Hand-over after the visit to the technical college group

The colleges teach robotics with a small desktop arm. They want a linear rail axis module: a powered carriage on a rail that carries the arm along the bench as its seventh axis. Their own technicians look after the equipment and the colleges pay for every repair. Worn parts must therefore be ordinary trade items, changed with hex keys and spanners. The arm may come off for that.

**Numbers**
- About 200 modules a year. Cost matters a good deal: a lower-middle product.
- Working travel 970 mm at 150 mm/s with a 5 kg payload, on a level bench indoors.
- Return to a taught point within 0.5 mm.
- It stands free on the bench, with the arm's centre of mass up to 50 mm to either side of the middle. Some rooms will bolt it down.
- Without the arm and the leads that plug into it, everything stays within a strip 1,500 mm long, 200 mm wide and 120 mm high at every position.
- Under 5 kg, so one teacher can carry it.
- If a student's program runs past the end of travel, nothing may break.

**What it must mate with**
- The arm's base is 160 mm square and flat, with four M5 screws, 80 mm apart along the travel and 60 mm across. It must clear the whole module along the full travel.
- The arm's controller rides with the arm. It takes a 4-way and a 6-way XH plug and a 5.5 x 2.1 mm barrel plug. It drives one two-phase stepper, up to 2 A peak, and reads two end-of-travel signals through inputs with pull-ups. A loose or broken signal lead must read as "end".
- Power is the college's 12 V, 4 A desktop adapter with a 5.5 x 2.1 mm plug. It stays on the bench, so its supply has to reach the moving arm.

Our maker is a small automation workshop. It has sawing, turning, milling, sheet work, welding and assembly benches, and the usual outside suppliers for printing, moulding, casting, finishing, electronics and catalogue parts.

---

**What the arm asks of the rail**

The moving mass is 5 kg of payload and about 0.5 kg of carriage. At 1 m/s² it needs 5.5 kg x 1 = 5.5 N. I allow 20 N more for preloaded wheels and trailing leads, so the drive must give about 25 N at 150 mm/s.

With the arm's mass 50 mm off centre, more than its whole weight goes to one side. The wheels touch the rail about 39 mm from its middle, so that side takes 49 N x (50 + 39) / 78 = 56 N, or 28 N a wheel. The other pair is lifted slightly and must be held down.

The third load case is a run into the end stop at full speed with the motor still pushing.

**A rail that lies on the bench**

Two round shafts held at their ends are the obvious cheap guide. At 12 mm diameter they droop 4.5 mm in mid-span (27 N on each, 1,200 mm span). At 20 mm they droop 0.6 mm but weigh 5.9 kg, which breaks the 5 kg limit alone.

An aluminium extrusion lying on the bench needs no bending stiffness of its own. I take an open 80 x 40 mm C-section with V-slots, in 6063-T6, at about 2 kg a metre. Its upper side grooves are the track, its 40 mm channel hides the drive, and its slots take the leads and the nuts for whatever is fixed to it. The bottom slots take roll-in nuts where a room wants it bolted down.

Its length follows from the travel. At home the arm's base needs 80 mm from the carriage's middle, and must clear the motor. That puts the home stop 128 mm from the rail's end, with 3 mm to spare. The far stop is at 1,116 mm, where the wheels still clear the far cap by 3 mm. The rail is 1,200 mm long.

**Belt or screw**

An 8 mm screw with 8 mm lead must turn at 1,125 rpm for 150 mm/s. With a 6.2 mm root and 1,160 mm between simple bearings it whips at about 560 rpm, so it loses.

A GT2 belt, 6 mm wide, on 20-tooth pulleys moves 40 mm a turn: 225 rpm, and 0.2 mm for a full step of 1.8 degrees. A small stepper with an estimated 0.20 N m running gives 0.20 / 0.00637 = 31 N against the 25 N needed. With 40 teeth it would give under 16 N. Holding torque of 0.28 N m gives 44 N, which is enough on a level bench without a brake.

The motor is 42.3 mm square, so it can't go into the 40 mm channel, and the bench is underneath. It stands on top with its shaft down, on a 3 mm laser-cut plate of 5052. The belt runs on edge in the channel.

At the far end the idler sits on a milled 6061 bracket. An M4 screw through the end cap draws it out, and two M5 screws lock it. Two turns past taut stretch the loop's centre distance by 1.4 mm, for an estimated 25 N in each run. Two printed saddles in the channel catch a belt that has gone slack.

**Carriage**

The plate is 120 x 120 x 6 mm in 6061. Four polycarbonate V wheels on 625 bearings stand 96 mm apart along the rail and 100 mm across it. The V holds the lifted pair down. The two near wheels sit on eccentric spacers, so a spanner takes up play and wear. Even with all 50 N in the middle of the 100 mm between axles, the plate's middle line, weakened by recess and holes, sees under 3 MPa. Threads and sunk screw heads set the thickness.

A printed nylon anchor under the plate holds both belt ends in a nose that stands out past the plate's edge. A toothed aluminium wedge squeezes seven teeth of each end. The same anchor carries the switch cam and meets both bumpers.

**Running past the end**

A normally closed microswitch at each end trips 8 mm before the bumper. Braking with the motor's full 31 N, not at the 1 m/s² of normal running, stops 5.5 kg from 150 mm/s in 2 mm, and a 5 ms delay adds 0.75 mm. The rest is margin for belt stretch. The closed contact holds the signal low, so an open contact or broken lead reads as "end".

If the controller ignores the switch, a rubber bumper on each cap takes 0.06 J of motion and 44 N x 2 mm = 0.09 J from the motor. Over 2 mm that peaks near 150 N, and I design the caps for 160 N.

**Getting five leads to a moving arm**

Motor, switch and supply leads all end in plugs at the arm. They need a drag chain, and the question is how it lies. On its side, a loop of 38 mm radius is 91 mm wide and must stay outside the wheels. With the carriage that makes 215 mm, over the 200 mm strip. Upright beside the rail, the chain's lane is 22 mm wide and its loop about 100 mm high.

The chain's moving end sits 134 mm ahead of the carriage's middle, so its shelf starts 3 mm beyond the arm's base. The price is at the far end of travel, where the loop hangs about 140 mm past the rail's cap. The chain's bars snap open, and the slots have push-in covers, so finished leads are laid in from the side. They fill about 13 percent of the chain.

**Making 200 a year**

No piece needs a mould or die of its own. Caps, anchor, guides, switch holders and chain foot are sintered PA12, because 200 sets don't carry moulds and printing gives posts, pegs and pockets in one piece. Flat work is laser-cut. Only the idler bracket, belt wedge and carriage plate are milled, where threads, teeth or flush heads call for it. The rail is sawn and drilled with five holes. Printed pegs drop into them, so switches, guides and chain foot need no measuring. Motor, pulleys, belt, wheels, chain, switches and screws are catalogue items.

**Assembly and repair**

1. Slide the spring-ball nuts into the rail, and lay the far switch's lead in its slot. Fit belt guides, chain foot and chain.
2. Build the carriage, slide it on from the motor end, and close the eccentrics.
3. Fit switch boards, motor and idler, then lay in the belt and screw down the wedge.
4. Lay the motor and switch leads round the rail's motor end, fit the caps, tension the belt and lock the idler.
5. Lay all five leads into the outer slot and the chain, bend the switch levers to their trip height, and run full strokes.

For a new belt or wheel the arm comes off first, because its base covers the screws. The carriage stays on the rail for a belt change.

**Check against the brief**

- Travel 970 mm: to be tested on each module. There are 972 mm between the switch trips, and the hand-set levers must keep within the 1 mm left at each end.
- 5 kg at 150 mm/s: to be tested. 31 N against 25 N rests on estimated friction and motor torque.
- Return within 0.5 mm: to be tested, and doubtful. A full step is 0.2 mm; belt stretch and wheel preload take their share. At the far end both runs together hold the carriage with about 2 x 25 / 1.4 = 36 N/mm. If friction is all of the 20 N I allow, it stops 20 / 36 = 0.56 mm short, from either side. Unless friction proves well under 9 N, the belt must be stiffer or every point approached from one side.
- Standing free with the mass 50 mm off centre: met. The caps' feet reach 45.5 mm, so it tips at 45.5 x (1 + 3.5 / 5) = 77 mm. Beyond that it must be bolted down.
- Strip of 1,500 x 200 x 120 mm: met, at about 1,360 x 154 x 100 mm, with the chain's overhang included.
- Under 5 kg: met, about 3.5 kg estimated.
- Arm's base clears everything: met, by 3 mm at the home bumper and still by 1 mm with the bumper pressed in 2 mm.
- Overrun without damage: to be tested at 160 N on the printed caps.
- Arm, controller and adapter connections: met, with M5 threads at 80 x 60 mm, 4-way and 6-way XH plugs, a 5.5 x 2.1 mm plug and socket, and a motor of 1.3 A a phase against the 2 A limit.
- Repair with hand tools and trade parts: met for belt, wheels, motor and chain, with the arm off. Missed for the end switches: they are soldered to a board of our own, and a new one needs its lever set. Before release they must give way to catalogue lever switches that plug in and are fixed and set with a hex key. The usual size, 20 x 10 x 6 mm, is about 16 mm deep with its push-on terminals. Where the boards are now, it would have 11.5 mm under the cam if it stood upright, and 13 mm between wall and belt if it lay on its side. So a new place, an adjustable holder, the cam and the way of the leads still have to be worked out. The model doesn't have these yet: it still has the soldered switches on their boards. Not shown for the leads, which wear in the chain: flexible trade cables that can be changed without soldering or crimping must still be chosen.
- Cost: not costed. Parts and work must be priced for 200 a year before release, and the colleges asked for their price limit.

Weak spots I accept: there is no encoder, so lost steps show only at the next homing. The wheel preload is set by hand. So are the switch levers, but only until the new switches replace them. The chain needs free bench beyond the far cap.

design.py (build123d, millimetres) builds the pieces and their assembly, and ends with product, the parts list, where each made piece names the folder of its shop programs. Its other words: bodies: what moves as one, the first standing still; joins: how the copies of a body hold; joints: a tree, each at 0 in the pose drawn; stops: copies that meet at the end of a range; loops: pins that close a linkage; couples: gears, screws, belts and cables; followers: pushed along until they touch; cables: drawn only; order: each copy with the way it comes from, and how far; show: about six seconds of the product at work; limp: a chain's hinge; in_place: wound, tied or threaded where it sits; carries: the load of its use; yearly: how many are made in a year; spec: the ratings, loads, sizes and flows of such a product; drives: what moves each axis; tools: tool points with their payload. Part 1 of 2:

FILE: design.py
"""Linear rail axis module: a belt-driven carriage on V wheels that carries a desktop arm along a C-section rail."""
import math
from itertools import accumulate

from build123d import *


BOTTOM = (Align.CENTER, Align.CENTER, Align.MIN)
TOP = (Align.CENTER, Align.CENTER, Align.MAX)
LEAD_IN = 0.3
M3_CLEAR, M3_WIDE, M4_CLEAR, M5_CLEAR = 3.4, 3.8, 4.5, 5.5
M3_SINK, M5_SINK = 6.72, 11.2  # heads of ISO 10642
INSERT_D, INSERT_L = 4, 4

# Rail: 20-series V-slot C-beam, 40 x 80
RAIL_L, RAIL_W, RAIL_H, RAIL_R = 1200, 80, 40, 1.5
CELL = 20
CHANNEL_W, FLOOR_Z = RAIL_W - 2 * CELL, CELL
LOW_SLOT_Z, HIGH_SLOT_Z = CELL / 2, RAIL_H - CELL / 2
FLOOR_SLOT_Y, TOP_SLOT_Y = CELL / 2, (RAIL_W - CELL) / 2
SLOT_MOUTH, SLOT_THROAT, SLOT_ROOM, SLOT_DEPTH = 9, 6.2, 11, 6.3
RAIL_WALL, RAIL_WEB, CORE_HOLE = 1.6, 1.5, 4.2
PEG_HOLE, PEG_PLAY, PEG_L = 4, 0.4, 8.5  # holes in the slots' bottoms, which place the printed pieces along the rail

# End caps
CAP_W, CAP_END, CAP_EAR, CAP_R, CAP_PLAY = 96, 10, 20, 2.5, 0.25
CAP_SCREW_X, CAP_SEAT, CAP_BORE = 10, 2.5, 9.2
CAP_WALL, CAP_GROOVE = 2.5, 5.5  # room and groove for the leads
CAP_NOTCH_Y, CAP_NOTCH = 34, (6.5, 8)
CAP_BOSS_YS, CAP_BOSS_Z = ((4, 28), (-22, 28)), 24.5  # solid behind the stop in the near and the far cap
INLET_X, INLET_T, INLET_W, INLET_WEB_H, JACK_Y, JACK_Z, JACK_HOLE = 22, 3, 19, 15, 59, 10.5, 8.4  # the supply socket's lug on the near cap

# Motor: NEMA 17
MOTOR_X, MOTOR_W, MOTOR_SQUARE = 23.5, 42.3, 31
MOTOR_STACK = ((8, 4), (15.5, 6), (9.5, 4))  # front bell, laminations, rear bell: length and cut corner
MOTOR_L = sum(length for length, _ in MOTOR_STACK)
PILOT_D, PILOT_H, SHAFT_D, SHAFT_L, SHAFT_FLAT = 22, 2, 5, 20, 2
MOTOR_RECESS, MOTOR_SOCKET_Z = 2.5, 27.5
MOTOR_THREAD = 4.5  # depth of the flange's M3 holes
MOUNT_T, MOUNT_L, MOUNT_NEAR, MOUNT_R, MOUNT_SCREW_X, MOUNT_BORE = 3, 45, -24, 3, 13, 22.3
MOTOR_Z = RAIL_H + MOUNT_T

# Belt drive: GT2, 6 wide, on two pulleys of 20 teeth
BELT_PITCH, BELT_W, BELT_Z, BELT_SPAN = 2, 6, 30.5, 1160
BELT_BACK, BELT_TOOTH_H, BELT_TOOTH_W = 0.63, 0.75, 1.2
TEETH, PULLEY_D = 20, 12.22
GROOVE_DEPTH, GROOVE_R, GROOVE_FLARE, TIP_R = 0.76, 0.6, 10, 0.15  # GT2 groove: round bottom, flared flanks, rounded tips
FEED = TEETH * BELT_PITCH  # mm a turn
LAND_Y = PULLEY_D / 2  # the far run's face between its teeth
TEETH_W, HUB_D, HUB_L, FLANGE_T, SET_SCREW_L = 7, 16, 6.5, 1.5, 5
SET_SCREW_Z = TEETH_W / 2 + HUB_L / 2
IDLER_X = MOTOR_X + BELT_SPAN
IDLER_D, IDLER_W, IDLER_FLANGE_T, IDLER_BORE, IDLER_RING = 18, 8.5, 1, 4, 6
IDLER_SPACER_BORE, IDLER_SPACER_L = 4.2, 2

# Carriage
CARRIAGE_X, STROKE, SPEED = 610, 970, 150
# The carriage's middle at the two bumpers. An arm's base of 160 then clears the motor by 3, and the wheels clear the far cap by as much
STOP_X = (128, 1116)
# A switch trips this far before its bumper: 5.5 kg at full speed stop in 4, with the belt's stretch and 5 ms of delay
OVERTRAVEL = 8
PLATE_W, PLATE_T, PLATE_R, PLATE_EDGE = 120, 6, 5, 0.5
RECESS_W, RECESS_DEPTH, RECESS_R = 32, 1.5, 3.5
AXLE_PITCH, AXLE_Y, AXLE_HOLE, AXLE_BORE, AXLE_SINK = 24, 50, 5.1, 10.5, 3
AXLE_ROW = [k * AXLE_PITCH for k in range(-2, 3)]
ARM_HOLES = [(x, s * y) for s in (-1, 1) for y, row in ((10, (-30, -10, 10, 30)), (30, (-40, -20, 0, 20, 40)), (20, (-50, 50))) for x in row]
ARM_THREAD = 5  # M5, on a 20 mm pitch, for the arm's base
WHEEL_D, WHEEL_W, WHEEL_TREAD, WHEEL_RIB, WHEEL_RIB_D = 24.1, 10.2, 5, 1, 14  # the flanks lie a few hundredths into the grooves: the eccentrics' preload
WHEEL_SEAT = 15.94  # press fit on the bearings
WHEEL_BEARING = (5, 8.5, 16, 5)  # 625: bore, inner ring, outside, width
WHEEL_STACK = 2 * WHEEL_BEARING[3] + WHEEL_RIB
SHIM_D, SHIM_T, SPACER_D, SPACER_L = 8, 1, 10, 6
ECCENTRIC_AF, ECCENTRIC_HOLE, ECCENTRIC_BORE, COLLAR_L, COLLAR_PLAY = 10, 7.2, 11.5, 2.5, 0.08  # the V-slot system's 6 mm eccentric spacer
THROW = 0.75
SPACER_Z = HIGH_SLOT_Z + WHEEL_STACK / 2 + SHIM_T
PLATE_Z = SPACER_Z + SPACER_L
PLATE_TOP = PLATE_Z + PLATE_T
AXLES = [(CARRIAGE_X + x + THROW * (y < 0), y) for y in (-AXLE_Y, AXLE_Y) for x in (AXLE_ROW[0], AXLE_ROW[-1])]

# Belt anchor under the plate, with x from the plate's middle
ANCHOR_X, ANCHOR_W, ANCHOR_T, ANCHOR_WINDOW = (-PLATE_W / 2, 57), 37, 6, (68, 25)
ANCHOR_SCREWS, ANCHOR_BORE, ANCHOR_SINK = (-52, -40, 40, 52), 6.2, 3.2
ANCHOR_PEGS, ANCHOR_PEG_L = ((-20, -15.5), (20, 15.5)), 4
CAM_X, CAM_Z, CAM_FLAT, CAM_RAMP, CAM_W = -22, 31.5, 14, 14, 6
CAM_SLOPE = (PLATE_Z - ANCHOR_T - CAM_Z) / CAM_RAMP

# The anchor's nose stands out before the plate. A toothed wedge in it holds both ends of the belt, seven teeth of each
NOSE_X, NOSE_Y, NOSE_Z = (-92.5, -58.5), (-4.6, 16), (22.3, 34.5)
NOSE_KEEL_Y, NOSE_KEEL_Z, NECK_X = -2.5, 25.5, -48  # it narrows below, to pass the boards and guides
CLAMP_X, CLAMP_L, CLAMP_W, CLAMP_H, CLAMP_ANGLE = -75.5, 29, 6.2, 7, 15  # drawn right down, the wedge still keeps its screws' tips within the nose
CLAMP_FLOOR, CLAMP_DRAW, CLAMP_PLAY = BELT_Z - BELT_W / 2 - 0.2, 1, 0.6  # the gap under the wedge takes up the pocket's scatter
CLAMP_Z = CLAMP_FLOOR + CLAMP_DRAW
CLAMP_GROOVES, CLAMP_GROOVE_W, CLAMP_GROOVE_DEPTH = 14, 1.5, 0.8  # for the GT2 tooth with its root fillets
CLAMP_SCREWS = ((-7, 2.5), (7, 2.5))

# Hard stops: a post of each cap reaches into the channel, and its bumper meets the anchor's nose or its dog
POST_Y, POST_Z, DOG_L = (9.6, 19.6), (25.7, 36.3), 12
BUMPER_D, BUMPER_H, BUMPER_STEM, BUMPER_HOLE, BUMPER_Y, BUMPER_Z = 8, 5, (4.2, 6), 4, 13, 30.5
POST_L = (STOP_X[0] + NOSE_X[0] - BUMPER_H, RAIL_L - STOP_X[1] - ANCHOR_X[1] - BUMPER_H)

# Idler bracket and belt guides on the channel's floor
BLOCK_W, BLOCK_T = CHANNEL_W - 0.6, 5
BRACKET_X, BRACKET_SCREWS = (-59.5, 11.5), ((-49, -FLOOR_SLOT_Y), (-23, FLOOR_SLOT_Y))  # from the idler's axis
LUG_L, LUG_W, LUG_H, TENSION_THREAD, TENSION_BORE, TENSION_SINK = 12, 8.7, 16, 4, 7.8, 4.5  # for the tension screw, M4
TENSION_Y = (LUG_W - BLOCK_W) / 2
BOSS_D, BOSS_TOP = 5.8, BELT_Z - IDLER_W / 2 - FLOOR_Z
GUIDE_X, GUIDE_L, GUIDE_FAR_H, GUIDE_NEAR_H, GUIDE_SLIT = (350, 900), 40, 13, 8.5, 1.5
GUIDE_NEAR_Y, GUIDE_LANE, GUIDE_FLOOR, GUIDE_PEG = -10.5, (-3.2, 16.7), 1.5, -13  # the anchor's nose passes in the lane

# End switches behind the channel's near wall, each on a board whose origin lies on the floor's slot
# Both levers point at the carriage. The cam's ramp trips a lever, and its flat then holds it 0.6 past that point,
# 1.2 above the switch's case, all the way to the bumper. The steel levers are bent to their trip height at the final test.
BOARD_X, BOARD_Y, BOARD_T, BOARD_SCREWS, HOLDER_T, HOLDER_PEG = (-42, 10), (-9.5, 6.5), 1.6, (-27, 6), 2.2, -14
BOARD_Z = FLOOR_Z + HOLDER_T
BOARD_TOP = BOARD_Z + BOARD_T
BOARD_HOLE, SWITCH_DRILL, SOCKET_DRILL = 3.2, 1.2, 0.75
SWITCH_AT, SWITCH_BODY, SWITCH_PINS = (-7, -5), (12.8, 5.8, 6.5), 5.08
LEVER_AT, LEVER_L, LEVER_RISE, LEVER_SWING, LEVER_TRIP = (-5.5, 6.9), 13, 16, 16, 8.3
CAM_TRIP = CAM_FLAT / 2 + (BOARD_TOP + LEVER_TRIP - CAM_Z) / CAM_SLOPE  # from the cam's middle to a lever's tip as it trips
SWITCH_WAYS = (1, -1)  # the far switch is soldered in the other way round: its closed contact lies between the outer pins
SWITCH_X = [round(stop + CAM_X + way * (OVERTRAVEL - CAM_TRIP - LEVER_AT[0] - LEVER_L) - SWITCH_AT[0], 1) for stop, way in zip(STOP_X, SWITCH_WAYS)]
SOCKET_AT, SOCKET_BODY, SOCKET_PINS = (-35.5, -4.5), (7.6, 7.9, 4.8), 2

# Drag chain 10 x 15, radius 38. Its back stops hold the upper run straight, 25 or more above the table all along the stroke.
CHAIN_Y, LINK_PITCH, LINK_W, LINK_H, LINK_BEND, LINK_SAG = 79, 20, 22, 15, 31, 0.3
CHEEK_T, CHEEK_PLAY, BAR_T, LINK_WINDOW, PIN_D = 1.6, 0.1, 2, (7, 10), 5
LATCH_GAP = 0.2  # where the inner bars snap open
END_BODY, END_L, TONGUE_T, TONGUE_SCREWS, TIE_X = 16, 50, 2, (32, 44), 20  # end links, from their pivot
CHAIN_LINKS, CHAIN_FLAT = 43, 14  # links in all, and pins that lie on the table at mid-stroke
CHAIN_END = (CARRIAGE_X + 134, 33)  # the moving end's pivot: x, z
LOOP_IN, LOOP_BEND, LOOP_OUT = (1, 1, 1, 1, 1, 2, 14, 28), 30.5, (11, 6, 4)  # degrees from link to link into, round and out of the loop
LINK_INSIDE = LINK_W - 4 * CHEEK_T - 2 * CHEEK_PLAY

# Chain bracket on the carriage, and the chain's foot on the rail
SHEET_T, SHEET_R, WEB_Y, LIP_W = 2, 2, 63, 4
TAB_X, TAB_Y, TAB_SCREWS = (-33, 41), 42, (-AXLE_PITCH, AXLE_PITCH)
TONGUE_SEAT = (-TONGUE_SCREWS[1] - 7, 7 - TONGUE_SCREWS[0])  # what shelf and foot carry of a tongue, from its pivot
SHELF_X, SHELF_Y = [CHAIN_END[0] - CARRIAGE_X + x for x in TONGUE_SEAT], CHAIN_Y + LINK_W / 2
SHELF_TOP = CHAIN_END[1] - LINK_H / 2
CLINCH_HOLE = 4.2  # for M3 self-clinching nuts
FOOT_X, FOOT_T, FOOT_PAD, FOOT_WALL, FOOT_H = (-71, -9), 2.5, 4.5, 3, 15  # from the fixed end's pivot
FOOT_SCREWS, FOOT_PEG_X = (-64, -16), 605  # the peg's x is from the rail's end
SKID_X, SKID_W, SKID_H, SKID_FLAT = (-58, -23), 2.8, LINK_H + 0.5, 5

# Leads, and the soft strips that keep them in the rail's slots
LEAD_D, SUPPLY_D = 2, 3.5
OUTER_COVER, INNER_COVER, COVER_BARB = (110, 450), (60, 1000), 0.4


def chain_headings(flat):
    """Each link's heading when the loop has rolled so many pins along the chain; it winds on until the last pin is level with the carriage's."""
    low, high = 3, 6
    for _ in range(40):
        wound = (low + high) / 2
        stretches = [*((1, bend) for bend in LOOP_IN), (wound, LOOP_BEND), *((1, bend) for bend in LOOP_OUT)]
        starts = accumulate((length for length, _ in stretches), initial=flat)
        turns = [(start, length, bend) for start, (length, bend) in zip(starts, stretches)]
        headings = [sum(bend * min(max(n - start, 0), length) for start, length, bend in turns) for n in range(CHAIN_LINKS)]
        low, high = (wound, high) if chain_pins(headings)[-1][1] > CHAIN_END[1] else (low, wound)
    return headings


def chain_pins(headings):
    """The pins' (x, z), with x from the fixed end's pivot."""
    pins = [(0, LINK_H / 2)]
    for a in headings:
        pins.append((pins[-1][0] + LINK_PITCH * math.cos(math.radians(a)), pins[-1][1] + LINK_PITCH * math.sin(math.radians(a))))
    return pins


HEADINGS = chain_headings(CHAIN_FLAT)
CHAIN_START = CHAIN_END[0] - chain_pins(HEADINGS)[-1][0]
CHAIN = [(CHAIN_START + x, z, a) for (x, z), a in zip(chain_pins(HEADINGS), HEADINGS)]
FLOOR_PEGS = [x + GUIDE_PEG for x in GUIDE_X] + [x + HOLDER_PEG for x in SWITCH_X]


def block(xs, ys, zs):
    """A box between limits."""
    return Solid.make_box(xs[1] - xs[0], ys[1] - ys[0], zs[1] - zs[0], Plane((xs[0], ys[0], zs[0])))


def about(size, middle=0):
    return middle - size / 2, middle + size / 2


def facing(x, y, z, side):
    """A place whose +z points across the rail, to that side."""
    return Location((x, y, z), (-90 * side, 0, 0))


def turned(profile):
    """A solid of revolution about z from its (radius, z) corners."""
    with BuildPart() as part:
        with BuildSketch(Plane.XZ):
            Polygon(*profile, align=None)
        revolve(axis=Axis.Z)
    return part.part


def ring_profile(bore, outside, z0, z1, inner=0.0, outer=0.0):
    """The section of a ring, with its inner and outer edges broken."""
    r, R = bore / 2, outside / 2
    corners = [(r, z0 + inner), (r + inner, z0), (R - outer, z0), (R, z0 + outer), (R, z1 - outer), (R - outer, z1), (r + inner, z1), (r, z1 - inner)]
    return list(dict.fromkeys(corners))


# ---------------------------------------------------------------- frame

def rail_section():
    """Six 20 mm cells in a C: fourteen V-slots, six core holes and five hollows."""
    lip, slant, core = (SLOT_MOUTH - SLOT_THROAT) / 2, RAIL_WEB / math.sqrt(2), CELL / 2 - SLOT_DEPTH
    half = [(SLOT_MOUTH / 2 + 1, 1), (SLOT_THROAT / 2, -lip), (SLOT_THROAT / 2, -RAIL_WALL), (SLOT_ROOM / 2, -RAIL_WALL),
            (SLOT_ROOM / 2, SLOT_ROOM / 2 + slant - CELL / 2), (core - slant, -SLOT_DEPTH)]
    slot = [*reversed(half), *((-u, v) for u, v in half)]
    neck, skin = CELL / 2 - SLOT_ROOM / 2 - RAIL_WALL, CELL / 2 - RAIL_WALL
    quarter = [(SLOT_DEPTH, core - slant), (neck, CELL / 2 - neck - slant), (neck, skin)]
    cornered = [(SLOT_DEPTH, core - slant), (RAIL_WALL - slant, skin)]  # beside the web that runs to the channel's corner

    def hollow(right, left):
        return [*right, *((-u, v) for u, v in reversed(left)), *((-u, -v) for u, v in quarter), *((u, -v) for u, v in reversed(quarter))]

    faces = [((y, 0), 180) for y in (FLOOR_SLOT_Y, TOP_SLOT_Y)] + [((RAIL_W / 2, z), -90) for z in (LOW_SLOT_Z, HIGH_SLOT_Z)]
    faces += [((TOP_SLOT_Y, RAIL_H), 0), ((CHANNEL_W / 2, HIGH_SLOT_Z), 90), ((FLOOR_SLOT_Y, FLOOR_Z), 0)]
    with BuildSketch() as section:
        with Locations((0, RAIL_H)):
            Rectangle(RAIL_W, RAIL_H, align=(Align.CENTER, Align.MAX))
            Rectangle(CHANNEL_W, RAIL_H - FLOOR_Z, align=(Align.CENTER, Align.MAX), mode=Mode.SUBTRACT)
        fillet([v for v in section.vertices() if v.Y != FLOOR_Z], RAIL_R)
        for side in (-1, 1):
            with Locations(*[Location((side * y, z), side * angle) for (y, z), angle in faces]):
                Polygon(*slot, align=None, mode=Mode.SUBTRACT)
            with Locations((side * FLOOR_SLOT_Y, LOW_SLOT_Z), (side * TOP_SLOT_Y, LOW_SLOT_Z), (side * TOP_SLOT_Y, HIGH_SLOT_Z)):
                Circle(CORE_HOLE / 2, mode=Mode.SUBTRACT)
            with Locations((side * CELL, LOW_SLOT_Z)):
                Polygon(*hollow(*(cornered, quarter)[::side]), align=None, mode=Mode.SUBTRACT)
            with Locations(Location((side * TOP_SLOT_Y, CELL), side * 90)):
                Polygon(*hollow(*(quarter, cornered)[::side]), align=None, mode=Mode.SUBTRACT)
        with Locations((0, LOW_SLOT_Z)):
            Polygon(*hollow(quarter, quarter), align=None, mode=Mode.SUBTRACT)
    return section.sketch


def make_rail():
    """Its four bottom slots take roll-in nuts, for a user who bolts it to a bench."""
    section = Plane.YZ * rail_section()
    with BuildPart() as rail:
        extrude(section, RAIL_L)
        with Locations(*[Location((x, -FLOOR_SLOT_Y, FLOOR_Z)) for x in FLOOR_PEGS], facing(FOOT_PEG_X, RAIL_W / 2, LOW_SLOT_Z, 1)):
            Cylinder(PEG_HOLE / 2, CELL / 2, align=TOP, mode=Mode.SUBTRACT)
    return rail.part


def slot_peg():
    """Keys a printed piece in a slot, and its tip in the hole at the slot's bottom; the rail's face is z = 0."""
    key, tip, shoulder = (SLOT_THROAT - 0.6) / 2, (PEG_HOLE - PEG_PLAY) / 2, 0.8 - SLOT_DEPTH
    return turned([(0, 0), (0, -PEG_L), (tip - 2 * LEAD_IN, -PEG_L), (tip, 2 * LEAD_IN - PEG_L), (tip, shoulder), (key - 2 * LEAD_IN, shoulder), (key, shoulder + 2 * LEAD_IN), (key, 0)])


def cap_body(end):
    """What both caps share: end 0 is the motor's, 1 the idler's. Origin under the rail's end face, on its centre line; +x points into the rail."""
    far = 1 - 2 * end  # the chain's side
    with BuildPart() as cap:
        add(block((-CAP_END, CAP_EAR), about(CAP_W), (0, RAIL_H)))
        fillet(cap.edges(), CAP_R)
        add(block((0, CAP_EAR), about(RAIL_W + 2 * CAP_PLAY), (0, RAIL_H)), mode=Mode.SUBTRACT)
        chamfer(cap.edges().filter_by(Axis.Z).group_by(Axis.X)[-1].filter_by(lambda e: abs(e.center().Y) < RAIL_W / 2 + 1), 2 * LEAD_IN)
        add(block((CAP_WALL - CAP_END, 0), about(CAP_W - 2 * CAP_WALL), (CAP_WALL, RAIL_H - CAP_WALL)), mode=Mode.SUBTRACT)
        add(block((CAP_WALL - CAP_END, 0), sorted(far * y for y in CAP_BOSS_YS[end]), (CAP_BOSS_Z, RAIL_H - CAP_WALL)))
        add(block((0, POST_L[end]), sorted(far * y for y in POST_Y), POST_Z))
        chamfer(cap.edges().filter_by(Axis.X).filter_by(lambda e: abs(e.length - POST_L[end]) < 0.01), LEAD_IN)
        with Locations(Location((POST_L[end], far * BUMPER_Y, BUMPER_Z), (0, 90, 0))):
            CounterSinkHole(BUMPER_HOLE / 2, BUMPER_HOLE / 2 + LEAD_IN, BUMPER_STEM[1] + 1, 90)
        for side in (-1, 1):
            with Locations(*[facing(CAP_SCREW_X, side * CAP_W / 2, z, side) for z in (LOW_SLOT_Z, HIGH_SLOT_Z)]):
                CounterBoreHole(M5_CLEAR / 2, CAP_BORE / 2, (CAP_W - RAIL_W) / 2 - CAP_SEAT - CAP_PLAY, depth=CAP_END)
    return cap.part


def make_end_cap():
    """The motor's end: home stop, way for the leads, and a lug that holds the supply socket clear of the chain's lane and leaves its nut free all round."""
    body, lug, zs = cap_body(0), (INLET_X, INLET_X + INLET_T), about(INLET_W, JACK_Z)
    with BuildPart() as cap:
        add(body)
        add(block((CAP_EAR - CAP_R - 1, lug[1]), (RAIL_W / 2 + 1.5, CAP_W / 2), (zs[0], INLET_WEB_H)))
        add(block(lug, (CAP_W / 2 - CAP_WALL, JACK_Y + INLET_W / 2), zs))
        fillet(cap.edges().filter_by(Axis.X).group_by(Axis.Y)[-1], INLET_W / 3)
        with Locations(Location((INLET_X, JACK_Y, JACK_Z), (0, -90, 0))):
            Hole(JACK_HOLE / 2, INLET_T)
        add(block((0, CAP_EAR), (RAIL_W / 2, CAP_W / 2 - CAP_WALL), about(CAP_GROOVE, RAIL_H / 2)), mode=Mode.SUBTRACT)
        add(block((-CAP_NOTCH[0], 0), about(CAP_NOTCH[1], CAP_NOTCH_Y), (RAIL_H / 2, RAIL_H)), mode=Mode.SUBTRACT)
    return cap.part


def make_far_cap():
    """The idler's end: far stop, and the seat of the tension screw, which is turned from outside."""
    body = cap_body(1)
    with BuildPart() as cap:
        add(body)
        with Locations(Location((-CAP_END, -TENSION_Y, BELT_Z), (0, -90, 0))):
            CounterBoreHole(M4_CLEAR / 2, TENSION_BORE / 2, TENSION_SINK, CAP_END)
    return cap.part


def make_motor_plate():
    """NEMA 17 face; screwed to the far shoulder, it rests on the lip of the near one."""
    with BuildPart() as plate:
        with BuildSketch():
            with Locations((0, (MOUNT_NEAR + RAIL_W / 2) / 2)):
                RectangleRounded(MOUNT_L, RAIL_W / 2 - MOUNT_NEAR, MOUNT_R)
            Circle(MOUNT_BORE / 2, mode=Mode.SUBTRACT)
            with GridLocations(MOTOR_SQUARE, MOTOR_SQUARE, 2, 2):
                Circle(M3_CLEAR / 2, mode=Mode.SUBTRACT)
            with Locations((-MOUNT_SCREW_X, TOP_SLOT_Y), (MOUNT_SCREW_X, TOP_SLOT_Y)):
                Circle(M5_CLEAR / 2, mode=Mode.SUBTRACT)
        extrude(amount=MOUNT_T)
    return plate.part


def make_belt_guide():
    """A saddle that catches the long belt runs if they sag or slap; the carriage passes over it."""
    peg, (near, far) = slot_peg(), GUIDE_LANE
    with BuildPart() as guide:
        with BuildSketch(Plane.YZ):
            Polygon((-BLOCK_W / 2, 0), (BLOCK_W / 2, 0), (BLOCK_W / 2, GUIDE_FAR_H), (far, GUIDE_FAR_H), (far, GUIDE_FLOOR), (near, GUIDE_FLOOR), (near, BLOCK_T),
                    (GUIDE_NEAR_Y, BLOCK_T), (GUIDE_NEAR_Y, GUIDE_NEAR_H), (-BLOCK_W / 2, GUIDE_NEAR_H), align=None)
        extrude(amount=GUIDE_L / 2, both=True)
        chamfer(guide.edges().filter_by(Axis.Z).filter_by(lambda e: abs(e.center().Y) < BLOCK_W / 2 - 1), 1)
        chamfer(guide.edges().filter_by(Axis.X).group_by(Axis.Z)[0], 2 * LEAD_IN)
        add(block(about(GUIDE_SLIT), (far, BLOCK_W / 2), (BLOCK_T, GUIDE_FAR_H)), mode=Mode.SUBTRACT)
        with Locations((0, -FLOOR_SLOT_Y, BLOCK_T)):
            Cylinder(M5_SINK / 2, GUIDE_NEAR_H, align=BOTTOM, mode=Mode.SUBTRACT)
            CounterSinkHole(M5_CLEAR / 2, M5_SINK / 2, BLOCK_T, 90)
        with Locations((GUIDE_PEG, -FLOOR_SLOT_Y)):
            add(peg)
    return guide.part


def make_idler_bracket():
    """Slides in the channel, 3 in and 5 out. The tension screw draws it by its lug to 25 N in each run, two turns past taut; two screws then lock it."""
    with BuildPart() as bracket:
        add(block(BRACKET_X, about(BLOCK_W), (0, BLOCK_T)))
        add(block((BRACKET_X[1] - LUG_L, BRACKET_X[1]), about(LUG_W, TENSION_Y), (0, LUG_H)))
        chamfer(bracket.edges().filter_by(Axis.X).group_by(Axis.Z)[0], LEAD_IN)
        Cylinder(BOSS_D / 2, BOSS_TOP, align=BOTTOM)
        Hole(IDLER_BORE / 2)
        with Locations(*[(x, y, BLOCK_T) for x, y in BRACKET_SCREWS]):
            CounterSinkHole(M5_CLEAR / 2, M5_SINK / 2, BLOCK_T, 90)
        with Locations(Location((BRACKET_X[1], TENSION_Y, BELT_Z - FLOOR_Z), (0, 90, 0))):
            Hole(TENSION_THREAD / 2, LUG_L)
    return bracket.part


def make_switch_holder():
    peg = slot_peg()
    with BuildPart() as holder:
        with BuildSketch():
            with Locations((sum(BOARD_X) / 2, sum(BOARD_Y) / 2)):
                RectangleRounded(BOARD_X[1] - BOARD_X[0], BOARD_Y[1] - BOARD_Y[0], 1)
            with Locations(SWITCH_AT):
                RectangleRounded(SWITCH_BODY[0] + 2, 4, 1, mode=Mode.SUBTRACT)
            with Locations((SOCKET_AT[0], SOCKET_AT[1])):
                RectangleRounded(5, 7, 1, mode=Mode.SUBTRACT)
            with Locations(*[(x, 0) for x in BOARD_SCREWS]):
                Circle(M3_CLEAR / 2, mode=Mode.SUBTRACT)
        extrude(amount=HOLDER_T)
        with Locations((HOLDER_PEG, 0)):
            add(peg)
    return holder.part


def make_switch_board():
    with BuildPart() as board:
        with BuildSketch():
            with Locations((sum(BOARD_X) / 2, sum(BOARD_Y) / 2)):
                Rectangle(BOARD_X[1] - BOARD_X[0], BOARD_Y[1] - BOARD_Y[0])
            with Locations(*[(x, 0) for x in BOARD_SCREWS]):
                Circle(BOARD_HOLE / 2, mode=Mode.SUBTRACT)
            with Locations(SWITCH_AT), GridLocations(SWITCH_PINS, 0, 3, 1):
                Circle(SWITCH_DRILL / 2, mode=Mode.SUBTRACT)
            with Locations(SOCKET_AT), GridLocations(0, SOCKET_PINS, 1, 3):
                Circle(SOCKET_DRILL / 2, mode=Mode.SUBTRACT)
        extrude(amount=BOARD_T)
    return board.part


def make_chain_foot():
    """Holds the chain's fixed end; two skids would lift the upper run of a worn chain over leads and tie. Origin under the first pin, on the rail's centre line."""
    peg, lane = slot_peg(), about(LINK_W, CHAIN_Y)
    with BuildPart() as foot:
        add(block(FOOT_X, (RAIL_W / 2, lane[0] - 2), (0, FOOT_T)))
        add(block((FOOT_X[0], SKID_X[1]), (RAIL_W / 2, lane[1]), (0, FOOT_T)))
        add(block(FOOT_X, (RAIL_W / 2, RAIL_W / 2 + FOOT_WALL), (0, FOOT_H)))
        add(block(TONGUE_SEAT, lane, (0, FOOT_PAD)))
        with BuildSketch(Plane.XZ.offset(-lane[0]), Plane.XZ.offset(SKID_W - lane[1])):
            Polygon((SKID_X[0], FOOT_T), (SKID_X[1], FOOT_T), (SKID_X[1], SKID_H - 1), (SKID_X[1] - 1.5, SKID_H), (SKID_X[1] - SKID_FLAT, SKID_H), align=None)
        extrude(amount=-SKID_W)
        with Locations(*[(-x, CHAIN_Y, FOOT_PAD) for x in TONGUE_SCREWS]):
            Hole(INSERT_D / 2, FOOT_PAD)
        with Locations(*[facing(x, RAIL_W / 2, LOW_SLOT_Z, -1) for x in FOOT_SCREWS]):
            Hole(M5_CLEAR / 2, FOOT_WALL)
        with Locations(facing(FOOT_PEG_X - CHAIN_START, RAIL_W / 2, LOW_SLOT_Z, 1)):
            add(peg)
    return foot.part


# ---------------------------------------------------------------- belt drive

def toothed_ring(width):
    """The teeth of a GT2 pulley, about the belt's middle plane."""
    centre, flare = LAND_Y - GROOVE_DEPTH + GROOVE_R, math.radians(GROOVE_FLARE)
    x, y = centre - GROOVE_R * math.sin(flare), GROOVE_R * math.cos(flare)
    with BuildSketch() as groove:
        with BuildLine():
            ThreePointArc((x, y), (centre - GROOVE_R, 0), (x, -y))
            Polyline((x, -y), (x + 0.5 * math.cos(flare), -y - 0.5 * math.sin(flare)), (x + 0.5 * math.cos(flare), y + 0.5 * math.sin(flare)), (x, y))
        make_face()
    with BuildPart() as ring:
        with BuildSketch() as outline:
            Circle(LAND_Y)
            with PolarLocations(0, TEETH):
                add(groove.sketch, mode=Mode.SUBTRACT)
            fillet([v for v in outline.vertices() if math.hypot(v.X, v.Y) > LAND_Y - 0.01], TIP_R)
        extrude(amount=width / 2, both=True)
    return ring.part


def make_drive_pulley():
    teeth = toothed_ring(TEETH_W)
    hub = turned(ring_profile(0, HUB_D, TEETH_W / 2, TEETH_W / 2 + HUB_L, outer=LEAD_IN))
    flange = turned(ring_profile(0, HUB_D, -TEETH_W / 2 - FLANGE_T, -TEETH_W / 2, outer=LEAD_IN))
    with BuildPart() as pulley:
        add([teeth, hub, flange])
        Hole(SHAFT_D / 2)
        with Locations((0, 0, TEETH_W / 2 + HUB_L)):
            CounterSinkHole(SHAFT_D / 2, SHAFT_D / 2 + LEAD_IN, 1, 90)
        with Locations(Location((0, 0, SET_SCREW_Z), (0, 90, 0)), Location((0, 0, SET_SCREW_Z), (90, 0, 0))):
            Cylinder(1.5, HUB_D, align=BOTTOM, mode=Mode.SUBTRACT)  # M3 set screws
    return pulley.part


def make_idler_pulley():
    """The turning part of the idler: teeth, flanges and the outer rings of its two ball bearings."""
    inside, end = IDLER_W / 2 - IDLER_FLANGE_T, IDLER_W / 2
    teeth = toothed_ring(2 * inside)
    flanges = [turned(ring_profile(0, IDLER_D, *zs, outer=LEAD_IN)) for zs in ((-end, -inside), (inside, end))]
    with BuildPart() as idler:
        add([teeth, *flanges])
        with Locations((0, 0, end), Location((0, 0, -end), (180, 0, 0))):
            CounterBoreHole(IDLER_RING / 2 + 0.02, IDLER_RING / 2 + 1, LEAD_IN, end)
    return idler.part


def make_idler_rings():
    """The idler's fixed part: the inner rings of its bearings."""
    return turned(ring_profile(IDLER_BORE, IDLER_RING, *about(IDLER_W)))


def make_idler_spacer():
    return turned(ring_profile(IDLER_SPACER_BORE, IDLER_RING, 0, IDLER_SPACER_L))


def make_belt():
    """Origin on the motor's axis."""
    run, wrap = BELT_SPAN // BELT_PITCH, TEETH // 2
    seats = [Location((BELT_SPAN - k * BELT_PITCH, 0), 0) for k in range(run)] + [Location((0, 0), k * 180 / wrap) for k in range(wrap)]
    seats += [Location((k * BELT_PITCH, 0), 180) for k in range(run)] + [Location((BELT_SPAN, 0), 180 + k * 180 / wrap) for k in range(wrap)]
    tooth = Edge.make_ellipse(BELT_TOOTH_H, BELT_TOOTH_W / 2, Plane((0, LAND_Y, 0), (0, -1, 0), (0, 0, -1)), -90, 90)
    teeth = [tooth.moved(seat) for seat in seats]
    edges = [edge for tooth, after in zip(teeth, teeth[1:] + teeth[:1]) for edge in (tooth, Edge.make_line(tooth @ 1, after @ 0))]
    back = (Pos(BELT_SPAN / 2, 0) * SlotCenterToCenter(BELT_SPAN, PULLEY_D + 2 * BELT_BACK)).wire()
    with BuildPart() as belt:
        extrude(Face(back, [Wire(edges)]).moved(Pos(0, 0, -BELT_W / 2)), BELT_W, dir=(0, 0, 1), clean=False)
    return belt.part


# ---------------------------------------------------------------- carriage

def make_carriage_plate():
    with BuildPart() as plate:
        with BuildSketch():
            RectangleRounded(PLATE_W, PLATE_W, PLATE_R)
        extrude(amount=PLATE_T)
        chamfer(plate.edges().group_by(Axis.Z)[-1], PLATE_EDGE)
        with BuildSketch(Plane.XY.offset(PLATE_T)):
            RectangleRounded(RECESS_W, RECESS_W, RECESS_R)
        extrude(amount=-RECESS_DEPTH, mode=Mode.SUBTRACT)
        with Locations(*[(x, AXLE_Y, PLATE_T) for x in AXLE_ROW]):
            CounterBoreHole(AXLE_HOLE / 2, AXLE_BORE / 2, AXLE_SINK)
        with Locations(*[(x, -AXLE_Y, PLATE_T) for x in AXLE_ROW]):
            CounterBoreHole(ECCENTRIC_HOLE / 2, ECCENTRIC_BORE / 2, AXLE_SINK)
        with Locations(*[(x, 0, PLATE_T) for x in ANCHOR_SCREWS]):
            CounterBoreHole(M3_CLEAR / 2, ANCHOR_BORE / 2, ANCHOR_SINK)
        with Locations(*ANCHOR_PEGS):
            Hole(AXLE_HOLE / 2)
        with Locations(*ARM_HOLES):
            Hole(ARM_THREAD / 2)
    return plate.part


def make_wheel():
    """Solid V wheel for a 20-series V-slot, on two 625 bearings."""
    seat, flank = WHEEL_SEAT / 2, (WHEEL_W - WHEEL_TREAD) / 2
    half = [(WHEEL_RIB_D / 2, WHEEL_RIB / 2), (seat, WHEEL_RIB / 2), (seat, WHEEL_W / 2 - LEAD_IN), (seat + LEAD_IN, WHEEL_W / 2),
            (WHEEL_D / 2 - flank, WHEEL_W / 2), (WHEEL_D / 2, WHEEL_TREAD / 2)]
    return turned([*half, *((r, -z) for r, z in reversed(half))])


def make_spacer():
    return turned(ring_profile(AXLE_HOLE, SPACER_D, 0, SPACER_L, outer=LEAD_IN))


def make_eccentric():
    """Turned in the plate by a spanner, it moves its wheel into the groove; the axle bolt then clamps it."""
    collar = (ECCENTRIC_HOLE - COLLAR_PLAY) / 2
    with BuildPart() as eccentric:
        with BuildSketch():
            RegularPolygon(ECCENTRIC_AF / 2, 6, major_radius=False)
        extrude(amount=SPACER_L)
        Cylinder(collar, SPACER_L + COLLAR_L, align=BOTTOM)
        chamfer(eccentric.edges().group_by(Axis.Z)[-1], LEAD_IN / 2)
        with Locations((THROW, 0)):
            Hole(AXLE_HOLE / 2)
    return eccentric.part


def wedge_section(z0, z1, face):
    """The belt clamp's (y, z) corners between two heights above its underside: upright at face, slanted behind."""
    back = [(LAND_Y - CLAMP_W - z * math.tan(math.radians(CLAMP_ANGLE)), z) for z in (z1, z0)]
    return [(face, z0), (face, z1), *back]


def make_belt_anchor():
    """Origin in the middle of the plate's underside, where two pegs key it. It carries the belt clamp in its nose, the cam for the end switches, and the dog for the far bumper."""
    cam, (bottom, top), keel = CAM_Z - PLATE_Z, [z - PLATE_Z for z in NOSE_Z], NOSE_KEEL_Z - PLATE_Z
    near_side = [(NOSE_Y[0], keel + NOSE_KEEL_Y - NOSE_Y[0]), (NOSE_KEEL_Y, keel), (NOSE_KEEL_Y, bottom)]
    peg = turned(ring_profile(0, AXLE_HOLE - PEG_PLAY, -LEAD_IN, ANCHOR_PEG_L, outer=LEAD_IN))
    pocket = about(CLAMP_L + CLAMP_PLAY, CLAMP_X)
    with BuildPart() as anchor:
        with BuildSketch():
            with Locations((sum(ANCHOR_X) / 2, 0)):
                RectangleRounded(ANCHOR_X[1] - ANCHOR_X[0], ANCHOR_W, 2)
            RectangleRounded(*ANCHOR_WINDOW, 3, mode=Mode.SUBTRACT)
        extrude(amount=-ANCHOR_T)
        with BuildSketch(Plane.XZ.offset(ANCHOR_W / 2)), Locations((CAM_X, 0)):
            Polygon((-CAM_FLAT / 2 - CAM_RAMP, -ANCHOR_T), (-CAM_FLAT / 2, cam), (CAM_FLAT / 2, cam), (CAM_FLAT / 2 + CAM_RAMP, -ANCHOR_T), align=None)
        extrude(amount=-CAM_W)
        add(block((ANCHOR_X[1] - DOG_L, ANCHOR_X[1]), (POST_Y[0], NOSE_Y[1]), (POST_Z[0] - PLATE_Z, -ANCHOR_T)))
        with BuildSketch(Plane.YZ.offset(ANCHOR_X[0])):  # the neck, between the belt's runs
            Polygon(*near_side, (-NOSE_Y[0], bottom), (-NOSE_Y[0], -ANCHOR_T), (NOSE_Y[0], -ANCHOR_T), align=None)
        extrude(amount=NECK_X - ANCHOR_X[0])
        with BuildSketch(Plane.YZ.offset(NOSE_X[0])):
            Polygon(*near_side, (NOSE_Y[1], bottom), (NOSE_Y[1], top), (NOSE_Y[0], top), align=None)
        extrude(amount=NOSE_X[1] - NOSE_X[0])
        add(block(NOSE_X, (-NOSE_Y[0], LAND_Y + BELT_BACK), (CLAMP_FLOOR - PLATE_Z, top)), mode=Mode.SUBTRACT)
        with BuildSketch(Plane.YZ.offset(pocket[0])), Locations((0, CLAMP_Z - PLATE_Z)):
            Polygon(*wedge_section(-CLAMP_DRAW, CLAMP_H, LAND_Y), align=None)
        extrude(amount=pocket[1] - pocket[0], mode=Mode.SUBTRACT)
        with Locations(*[Location((CLAMP_X + x, y, bottom), (180, 0, 0)) for x, y in CLAMP_SCREWS]):
            CounterBoreHole(M3_CLEAR / 2, INSERT_D / 2, INSERT_L, CLAMP_FLOOR - NOSE_Z[0])
        with Locations(*[(x, 0) for x in ANCHOR_SCREWS]):
            Hole(INSERT_D / 2, ANCHOR_T)
        with Locations(*ANCHOR_PEGS):
            add(peg)
    return anchor.part


def make_belt_clamp():
    """A toothed wedge: two screws draw it down the pocket's slant, and it squeezes the belt's ends against the far wall. Origin under the rail's centre line."""
    with BuildPart() as clamp:
        with BuildSketch(Plane.YZ):
            Polygon(*wedge_section(0, CLAMP_H, LAND_Y), align=None)
        extrude(amount=CLAMP_L / 2, both=True)
        chamfer(clamp.edges().filter_by(Axis.X).group_by(Axis.Y)[-1].sort_by(Axis.Z)[0], LEAD_IN)
        with BuildSketch(), Locations((0, LAND_Y)), GridLocations(BELT_PITCH, 0, CLAMP_GROOVES, 1):
            SlotOverall(2 * CLAMP_GROOVE_DEPTH, CLAMP_GROOVE_W, rotation=90)
        extrude(amount=CLAMP_H, mode=Mode.SUBTRACT)
        with Locations(*CLAMP_SCREWS):
            Hole(M3_WIDE / 2)
    return clamp.part


def make_chain_bracket():
    """A Z of sheet: a tab under the plate, a web outside the wheel, a shelf for the chain. Origin as the anchor's."""
    shelf, out = SHELF_TOP - PLATE_Z, SHEET_R + SHEET_T
    with BuildPart() as bracket:
        with BuildSketch(Plane.YZ.offset(TAB_X[0])) as section:
            Polygon((TAB_Y, 0), (TAB_Y, -SHEET_T), (WEB_Y, -SHEET_T), (WEB_Y, shelf - SHEET_T), (SHELF_Y, shelf - SHEET_T), (SHELF_Y, shelf),
                    (WEB_Y + SHEET_T, shelf), (WEB_Y + SHEET_T, 0), align=None)
            corners = section.vertices()
            fillet([v for v in corners if (v.X, v.Y) in ((WEB_Y, -SHEET_T), (WEB_Y + SHEET_T, shelf))], SHEET_R)
            fillet([v for v in section.vertices() if (v.X, v.Y) in ((WEB_Y + SHEET_T, 0), (WEB_Y, shelf - SHEET_T))], out)
        extrude(amount=SHELF_X[1] - TAB_X[0])
        add(block((TAB_X[1], SHELF_X[1]), (TAB_Y, WEB_Y - SHEET_R - LIP_W), (-SHEET_T, 0)), mode=Mode.SUBTRACT)
        add(block((TAB_X[0], SHELF_X[0]), (WEB_Y + out + LIP_W, SHELF_Y), (shelf - SHEET_T, shelf)), mode=Mode.SUBTRACT)
        with Locations(*[(x, AXLE_Y) for x in TAB_SCREWS]):
            Hole(M5_CLEAR / 2)
        with Locations(*[(CHAIN_END[0] - CARRIAGE_X - x, CHAIN_Y) for x in TONGUE_SCREWS]):
            Hole(CLINCH_HOLE / 2)
    return bracket.part


# ---------------------------------------------------------------- bought units

def make_motor():
    """Stator and end bells; the mounting face is z = 0 and the shaft points down."""
    with BuildPart() as motor:
        z = 0
        for length, corner in MOTOR_STACK:
            with BuildSketch(Plane.XY.offset(z)) as outline:
                Rectangle(MOTOR_W, MOTOR_W)
                chamfer(outline.vertices(), corner)
                fillet(outline.vertices(), 2)
            extrude(amount=length)
            z += length
        chamfer(motor.edges().group_by(Axis.Z)[-1], 0.6)
        Cylinder(PILOT_D / 2, PILOT_H, align=TOP)
        with Locations((0, 0, MOTOR_STACK[0][0])):
            Cylinder(11.1, MOTOR_STACK[1][0], align=BOTTOM, mode=Mode.SUBTRACT)
        with Locations((0, 0, MOTOR_L)):
            CounterBoreHole(SHAFT_D / 2 + 0.02, 4.5, MOTOR_RECESS)
            with GridLocations(MOTOR_SQUARE, MOTOR_SQUARE, 2, 2):
                CounterBoreHole(1.5, 3, MOTOR_RECESS)
        add(block(about(16), (MOTOR_W / 2, MOTOR_W / 2 + 6), about(7, MOTOR_SOCKET_Z)))  # JST PH socket
        add(block(about(14), (MOTOR_W / 2 + 1, MOTOR_W / 2 + 6), about(4.6, MOTOR_SOCKET_Z)), mode=Mode.SUBTRACT)
    return motor.part


def make_rotor():
    with BuildPart() as rotor:
        with Locations((0, 0, -SHAFT_L)):
            Cylinder(SHAFT_D / 2, SHAFT_L + MOTOR_L - MOTOR_RECESS + 0.5, align=BOTTOM)
        chamfer(rotor.edges().filter_by(GeomType.CIRCLE), LEAD_IN)
        with Locations((0, 0, MOTOR_STACK[0][0] + 0.1)):
            Cylinder(11, MOTOR_STACK[1][0] - 0.2, align=BOTTOM)
        add(block((SHAFT_FLAT, SHAFT_D), about(SHAFT_D), (-SHAFT_L, -PILOT_H - 1)), mode=Mode.SUBTRACT)
    return rotor.part


def make_plug(length, width, height):
    """A keyed wire-to-board plug; its nose is x = 0, its leads leave toward -x."""
    with BuildPart() as plug:
        add(block((-length, 0), about(width), about(height)))
        add(block((-length, 1 - length), about(width + 1.2), about(height)))
        add(block((2 - length, 0), about(1), (height / 2 - 0.6, height / 2)), mode=Mode.SUBTRACT)
    return plug.part


def make_barrel_plug():
    """DC plug 5.5 x 2.1, along z from its lead."""
    return turned([(0, 0), (2.5, 0), (3.5, 8), (5, 9), (5, 30), (2.75, 30), (2.75, 40), (1.05, 40), (1.05, 31), (0, 31)])


def make_jack():
    return turned([(0, -13), (3.25, -13), (3.25, -8), (4, -8), (4, 0), (5, 0), (5, 2), (2.85, 2), (2.85, -7), (1, -7), (1, 0), (0, 0)])


def make_bumper():
    """Push-in rubber buffer; its seat is z = 0. It gives 2 mm and 160 N if the loaded carriage meets it at full speed."""
    (d, length), r = BUMPER_STEM, BUMPER_D / 2
    return turned([(0, -length), (d / 2 - 0.6, -length), (d / 2, 1 - length), (d / 2, 0), (r, 0), (r, BUMPER_H - 0.5), (r - 0.5, BUMPER_H), (0, BUMPER_H)])


def make_switch():
    with BuildPart() as switch:
        Box(*SWITCH_BODY, align=BOTTOM)
        with GridLocations(SWITCH_PINS, 0, 3, 1):
            Cylinder(0.55, BOARD_T + 1, align=TOP)
        for side in (-1, 1):
            add(block(about(1.8, LEVER_AT[0]), about(0.8, side * 2.5), (0, LEVER_AT[1] + 0.7)))
        with Locations(Location((LEVER_AT[0], 0, LEVER_AT[1]), (90, 0, 0))):
            Hole(0.37)
    return switch.part


def make_switch_lever():
    """Origin on its hinge."""
    with BuildPart() as lever:
        add(block((0, LEVER_L), about(4), about(0.3)))
        Cylinder(0.35, SWITCH_BODY[1], rotation=(90, 0, 0))
        with Locations((LEVER_L, 0, -0.15)):
            Cylinder(0.5, 4, rotation=(90, 0, 0))
    return lever.part


def make_switch_socket():
    """JST PH, three pins, side entry; origin at the middle pin."""
    length, width, height = SOCKET_BODY
    with BuildPart() as socket:
        add(block((1.35 - length, 1.35), about(width), (0, height)))
        add(block((1.35 - length, -1), about(width - 1.4), about(height - 1.2, height / 2)), mode=Mode.SUBTRACT)
        with GridLocations(0, SOCKET_PINS, 1, 3):
            Cylinder(0.33, BOARD_T + 1, align=TOP)
    return socket.part


def cheeks(x, outer, way):
    """A link's pair of cheeks round a pin at x, reaching back into the link against way: outer ones with holes, inner ones with pins."""
    y = LINK_W / 2 - (0 if outer else CHEEK_T + CHEEK_PLAY)
    with BuildPart() as pair:
        with BuildSketch(Plane.XZ.offset(y)):
            with Locations((x, 0)):
                Circle(LINK_H / 2)
                Rectangle(LINK_H / 2 + 1, LINK_H, align=(Align.MAX if way > 0 else Align.MIN, Align.CENTER))
                if outer:
                    Circle(PIN_D / 2 + CHEEK_PLAY / 2, mode=Mode.SUBTRACT)
        extrude(amount=-CHEEK_T)
        if not outer:
            with Locations(Location((x, -y, 0), (90, 0, 0))):
                Cylinder(PIN_D / 2, CHEEK_T, align=BOTTOM)
        mirror(about=Plane.XZ)
    return pair.part


def link_middle(xs):
    """The frame between the cheeks. Its inner bar is hinged at one side and latched at the other, so that finished leads are laid in from above."""
    with BuildPart() as middle:
        add(block(xs, about(LINK_W), about(LINK_H)))
        add(block(xs, about(LINK_INSIDE), about(LINK_H - 2 * BAR_T)), mode=Mode.SUBTRACT)
        add(block(xs, (LINK_INSIDE / 2 - LATCH_GAP, LINK_INSIDE / 2), (0, LINK_H / 2)), mode=Mode.SUBTRACT)
    return middle.part


def make_chain_link():
    """From its holes at the origin to its pins one pitch along x. It bends toward +z until the inner bars meet; the outer bars keep it straight."""
    free, middle, width = LINK_H / 2 + CHEEK_PLAY, LINK_PITCH / 2, LINK_INSIDE - 2 * CHEEK_PLAY
    inner, outer = (LINK_PITCH - LINK_H * math.tan(math.radians(angle / 2)) for angle in (LINK_BEND, LINK_SAG))
    parts = [cheeks(0, True, -1), cheeks(LINK_PITCH, False, 1), link_middle((free, LINK_PITCH - free))]
    with BuildPart() as link:
        add(parts)
        add(block(about(inner, middle), about(width), (LINK_H / 2 - BAR_T, LINK_H / 2)))
        add(block(about(outer, middle), about(width), (-LINK_H / 2, BAR_T - LINK_H / 2)))
        add(block(about(LINK_WINDOW[0], middle), about(LINK_WINDOW[1]), about(LINK_H)), mode=Mode.SUBTRACT)
    return link.part


def tongue(z):
    """An end link's tongue, pointing to -x from its pivot, with two screw holes and a neck for a cable tie."""
    with BuildPart() as part:
        add(block((-END_L, -END_BODY), about(LINK_INSIDE), (z, z + TONGUE_T)))
        for side in (-1, 1):
            add(block(about(3, -TIE_X), about(2, side * LINK_INSIDE / 2), about(LINK_H)), mode=Mode.SUBTRACT)
        with Locations(*[(-x, 0, z + TONGUE_T) for x in TONGUE_SCREWS]):
            CounterSinkHole(M3_CLEAR / 2, M3_SINK / 2, TONGUE_T, 90)
    return part.part


def make_chain_fixed_end():
    z = FOOT_PAD - LINK_H / 2
    parts = [cheeks(0, False, 1), link_middle((-END_BODY, -LINK_H / 2 - CHEEK_PLAY)), tongue(z)]
    with BuildPart() as end:
        add(parts)
        add(block((-END_BODY, 2 - END_BODY), about(LINK_INSIDE), (-LINK_H / 2, z + TONGUE_T)))
    return end.part

def make_chain_moving_end():
    """A fork in which the last link swings both ways."""
    inside, arm = LINK_W / 2 + CHEEK_PLAY, about(LINK_H - 2 * TONGUE_T + 1)
    back, blade = -TONGUE_SCREWS[0] - M3_SINK / 2 - 1, tongue(-LINK_H / 2)
    with BuildPart() as end:
        add(blade)
        for side in (-1, 1):
            add(block((back, -TIE_X - 4), sorted((side * (LINK_INSIDE / 2 - 0.5), side * inside)), arm))
            add(block((back, 0), sorted((side * inside, side * (inside + CHEEK_T))), arm))
            with Locations(Location((0, side * (inside + CHEEK_T), 0), (90 * side, 0, 0))):
                Cylinder(LINK_H / 2 - 1, 2 * CHEEK_T + CHEEK_PLAY, align=BOTTOM)
        with Locations(Location((0, 0, 0), (90, 0, 0))):
            Cylinder(PIN_D / 2 + CHEEK_PLAY / 2, LINK_W + 2 * CHEEK_PLAY, mode=Mode.SUBTRACT)
    return end.part


def make_cable_tie():
    """Round a tongue, whose underside is z = 0, and the leads on it."""
    inside = (LINK_INSIDE - 2, TONGUE_T + SUPPLY_D + 0.2)
    with BuildPart() as tie:
        with BuildSketch(Plane.YZ):
            with Locations((0, inside[1] / 2)):
                RectangleRounded(inside[0] + 2, inside[1] + 2, 1.2)
                Rectangle(*inside, mode=Mode.SUBTRACT)
        extrude(amount=1.25, both=True)
        add(block(about(4.4), about(4.4), (inside[1] + 0.5, inside[1] + 3)))
    return tie.part


# ---------------------------------------------------------------- standard parts

def screw(head, d, length, key, socket):
    """A screw from its head's (radius, z) corners, with a hexagon socket of a given width and depth in its top."""
    body = turned([(0, -length), (0.38 * d, -length), (d / 2, 0.12 * d - length), *head, (0, head[-1][1])])
    with BuildPart() as part:
        add(body)
        with BuildSketch(Plane.XY.offset(head[-1][1])):
            RegularPolygon(key / 2, 6, major_radius=False)
        extrude(amount=-socket, mode=Mode.SUBTRACT)
    return part.part


def make_cap_screw(d, length):
    head, key = {3: (5.5, 2.5), 4: (7, 3), 5: (8.5, 4)}[d]
    return screw([(d / 2, 0), (head / 2, 0), (head / 2, 0.9 * d), (0.45 * head, d)], d, length, key, 0.55 * d)


def make_button_screw(d, length):
    r, h, key = 0.95 * d, 0.55 * d, {3: 2, 5: 3}[d]
    return screw([(d / 2, 0), (r, 0), (r, 0.15 * h), (0.9 * r, 0.4 * h), (0.7 * r, 0.75 * h), (0.42 * r, h)], d, length, key, 0.6 * h)


def make_sunk_screw(d, length):
    return screw([(d / 2, -0.62 * d), (1.12 * d, 0)], d, length, {3: 2, 5: 3}[d], 0.44 * d)


def make_set_screw():
    return screw([(1.5, 0)], 3, SET_SCREW_L, 1.5, 2)


def make_motor_screw():
    """One of the four that hold the motor together."""
    body = turned([(0, -24), (1.5, -24), (1.5, 0), (2.75, 0), (2.75, 1.2), (1.8, 2.1), (0, 2.3)])
    with BuildPart() as part:
        add(body)
        for size in ((3, 0.7), (0.7, 3)):
            add(block(about(size[0]), about(size[1]), (1, 3)), mode=Mode.SUBTRACT)
    return part.part


def make_nut(d, across, height, collar=0.0):
    with BuildPart() as nut:
        with BuildSketch():
            RegularPolygon(across / 2, 6, major_radius=False)
        extrude(amount=height)
        corner, rise = across / math.sqrt(3) + 0.01, 0.09 * across
        add(turned([(0, 0), (across / 2 - 0.01, 0), (corner, rise), (corner, height - rise), (across / 2 - 0.01, height), (0, height)]), mode=Mode.INTERSECT)
        if collar:
            Cylinder(0.46 * across, height + collar, align=BOTTOM)
        Hole(d / 2)
    return nut.part


def make_clinch_nut():
    """Self-clinching nut M3; the sheet's face is z = 0."""
    return turned([(1.5, 1.5), (3.15, 1.5), (3.15, 0), (CLINCH_HOLE / 2, 0), (CLINCH_HOLE / 2, -0.9), (1.5, -0.9)])


def make_slot_nut(d):
    """Nut for a 20-series slot, which runs along x; its sprung ball keeps it where it is pushed. The rail's face is z = 0."""
    half = [(2.9, -0.8), (2.9, -RAIL_WALL), (5, -RAIL_WALL), (5, -3.3), (3.3, -5)]
    with BuildPart() as nut:
        with BuildSketch(Plane.YZ.offset(-5)):
            Polygon(*half, *((-y, z) for y, z in reversed(half)), align=None)
        extrude(amount=14)
        Hole(d / 2)
        with Locations((6, 0, 1.5 - SLOT_DEPTH)):
            Sphere(1.5)
    return nut.part


def make_slot_cover(xs):
    """Cover strip for a 20-series slot, cut to length; the rail's face is z = 0."""
    throat, lip = SLOT_THROAT / 2, (SLOT_MOUTH - SLOT_THROAT) / 2
    half = [(SLOT_MOUTH / 2 - 0.2, -0.2), (throat, -lip), (throat, -RAIL_WALL), (throat + COVER_BARB, -RAIL_WALL), (throat - 0.2, -2.8), (throat - 0.7, -2.8), (throat - 0.7, -1)]
    with BuildPart() as cover:
        with BuildSketch(Plane.YZ):
            Polygon(*half, *((-y, z) for y, z in reversed(half)), align=None)
        extrude(amount=xs[1] - xs[0])
    return cover.part


def make_bearing_rings(bore, inner, outside, width):
    return turned(ring_profile(bore, inner, 0, width)), turned(ring_profile(inner + 0.04, outside, 0, width, outer=0.3))


# ---------------------------------------------------------------- places

CAP_HOLES = [(x, side, z) for x in (CAP_SCREW_X, RAIL_L - CAP_SCREW_X) for side in (-1, 1) for z in (LOW_SLOT_Z, HIGH_SLOT_Z)]
MOUNT_HOLES = [(MOTOR_X + side * MOUNT_SCREW_X, TOP_SLOT_Y) for side in (-1, 1)]
FLOOR_HOLES = [(x, -FLOOR_SLOT_Y) for x in GUIDE_X] + [(IDLER_X + x, y) for x, y in BRACKET_SCREWS]
BOARD_HOLES = [(at + x, -FLOOR_SLOT_Y) for at in SWITCH_X for x in BOARD_SCREWS]
MOTOR_HOLES = [(MOTOR_X + a * MOTOR_SQUARE / 2, b * MOTOR_SQUARE / 2) for a in (-1, 1) for b in (-1, 1)]
WHEEL_BEARINGS = [(x, y, HIGH_SLOT_Z + z) for x, y in AXLES for z in (-WHEEL_STACK / 2, WHEEL_RIB / 2)]
CLAMP_HOLES = [(CARRIAGE_X + CLAMP_X + x, y) for x, y in CLAMP_SCREWS]
BUMPERS = [(POST_L[0], BUMPER_Y, BUMPER_Z), (RAIL_L - POST_L[1], BUMPER_Y, BUMPER_Z)]
SWITCHES = [Location((x + SWITCH_AT[0], SWITCH_AT[1] - FLOOR_SLOT_Y, BOARD_TOP), (0, 0, 90 - 90 * way)) for x, way in zip(SWITCH_X, SWITCH_WAYS)]
LEVERS = [at * Location((LEVER_AT[0], 0, LEVER_AT[1]), (0, -LEVER_RISE, 0)) for at in SWITCHES]
SOCKETS = [(x + SOCKET_AT[0], SOCKET_AT[1] - FLOOR_SLOT_Y) for x in SWITCH_X]
MOTOR_PLUG = (MOTOR_X, MOTOR_W / 2 + 1, MOTOR_Z + MOTOR_SOCKET_Z)
PLUG_L, ARM_PLUG_H = 7.5, 5.7
ARM_PLUGS = ((CARRIAGE_X - 110, 110), (CARRIAGE_X - 194, 104))  # motor and switch plugs, which lie on the table until the arm is on
BARREL_PLUG = (CARRIAGE_X - 244, 96, 5)

if __name__ == "__main__":
    belt_guide, bumper, wheel, spacer, eccentric = make_belt_guide(), make_bumper(), make_wheel(), make_spacer(), make_eccentric()
    holder, board, switch, lever, socket = make_switch_holder(), make_switch_board(), make_switch(), make_switch_lever(), make_switch_socket()
    switch_plug, link, tie = make_plug(PLUG_L, 6.4, 3.5), make_chain_link(), make_cable_tie()
    wheel_inner, wheel_outer = make_bearing_rings(*WHEEL_BEARING)
    shim, insert = turned(ring_profile(5, SHIM_D, 0, SHIM_T)), turned(ring_profile(3, INSERT_D, -INSERT_L, 0))
    slot_nut, small_slot_nut, lock_nut, clinch_nut = make_slot_nut(5), make_slot_nut(3), make_nut(5, 8, 4.7, 1.5), make_clinch_nut()
    cap_screw, flange_screw, anchor_screw, set_screw, motor_screw = make_cap_screw(5, 8), make_cap_screw(3, 6), make_cap_screw(3, 8), make_set_screw(), make_motor_screw()
    rail_screw, axle, tab_screw, board_screw = make_button_screw(5, 8), make_button_screw(5, 30), make_button_screw(5, 12), make_button_screw(3, 8)
    floor_screw, chain_screw, clamp_screw = make_sunk_screw(5, 10), make_sunk_screw(3, 6), make_button_screw(3, 12)
    assembly = Compound(children=[
        Location((0, 0, 0)) * make_rail(),  # Rail-1
        Location((0, 0, 0)) * make_end_cap(),  # End cap-1
        Location((RAIL_L, 0, 0), (0, 0, 180)) * make_far_cap(),  # Far end cap-1
        *[Location(at, (0, turn, 0)) * bumper for at, turn in zip(BUMPERS, (90, -90))],  # Bumper
        *[facing(x, side * (RAIL_W / 2 + CAP_PLAY + CAP_SEAT), z, side) * cap_screw for x, side, z in CAP_HOLES],  # Cap screw
        *[facing(x, side * RAIL_W / 2, z, side) * slot_nut for x, side, z in CAP_HOLES],  # Slot nut
        *[Location((x, y, RAIL_H)) * slot_nut for x, y in MOUNT_HOLES],  # Slot nut
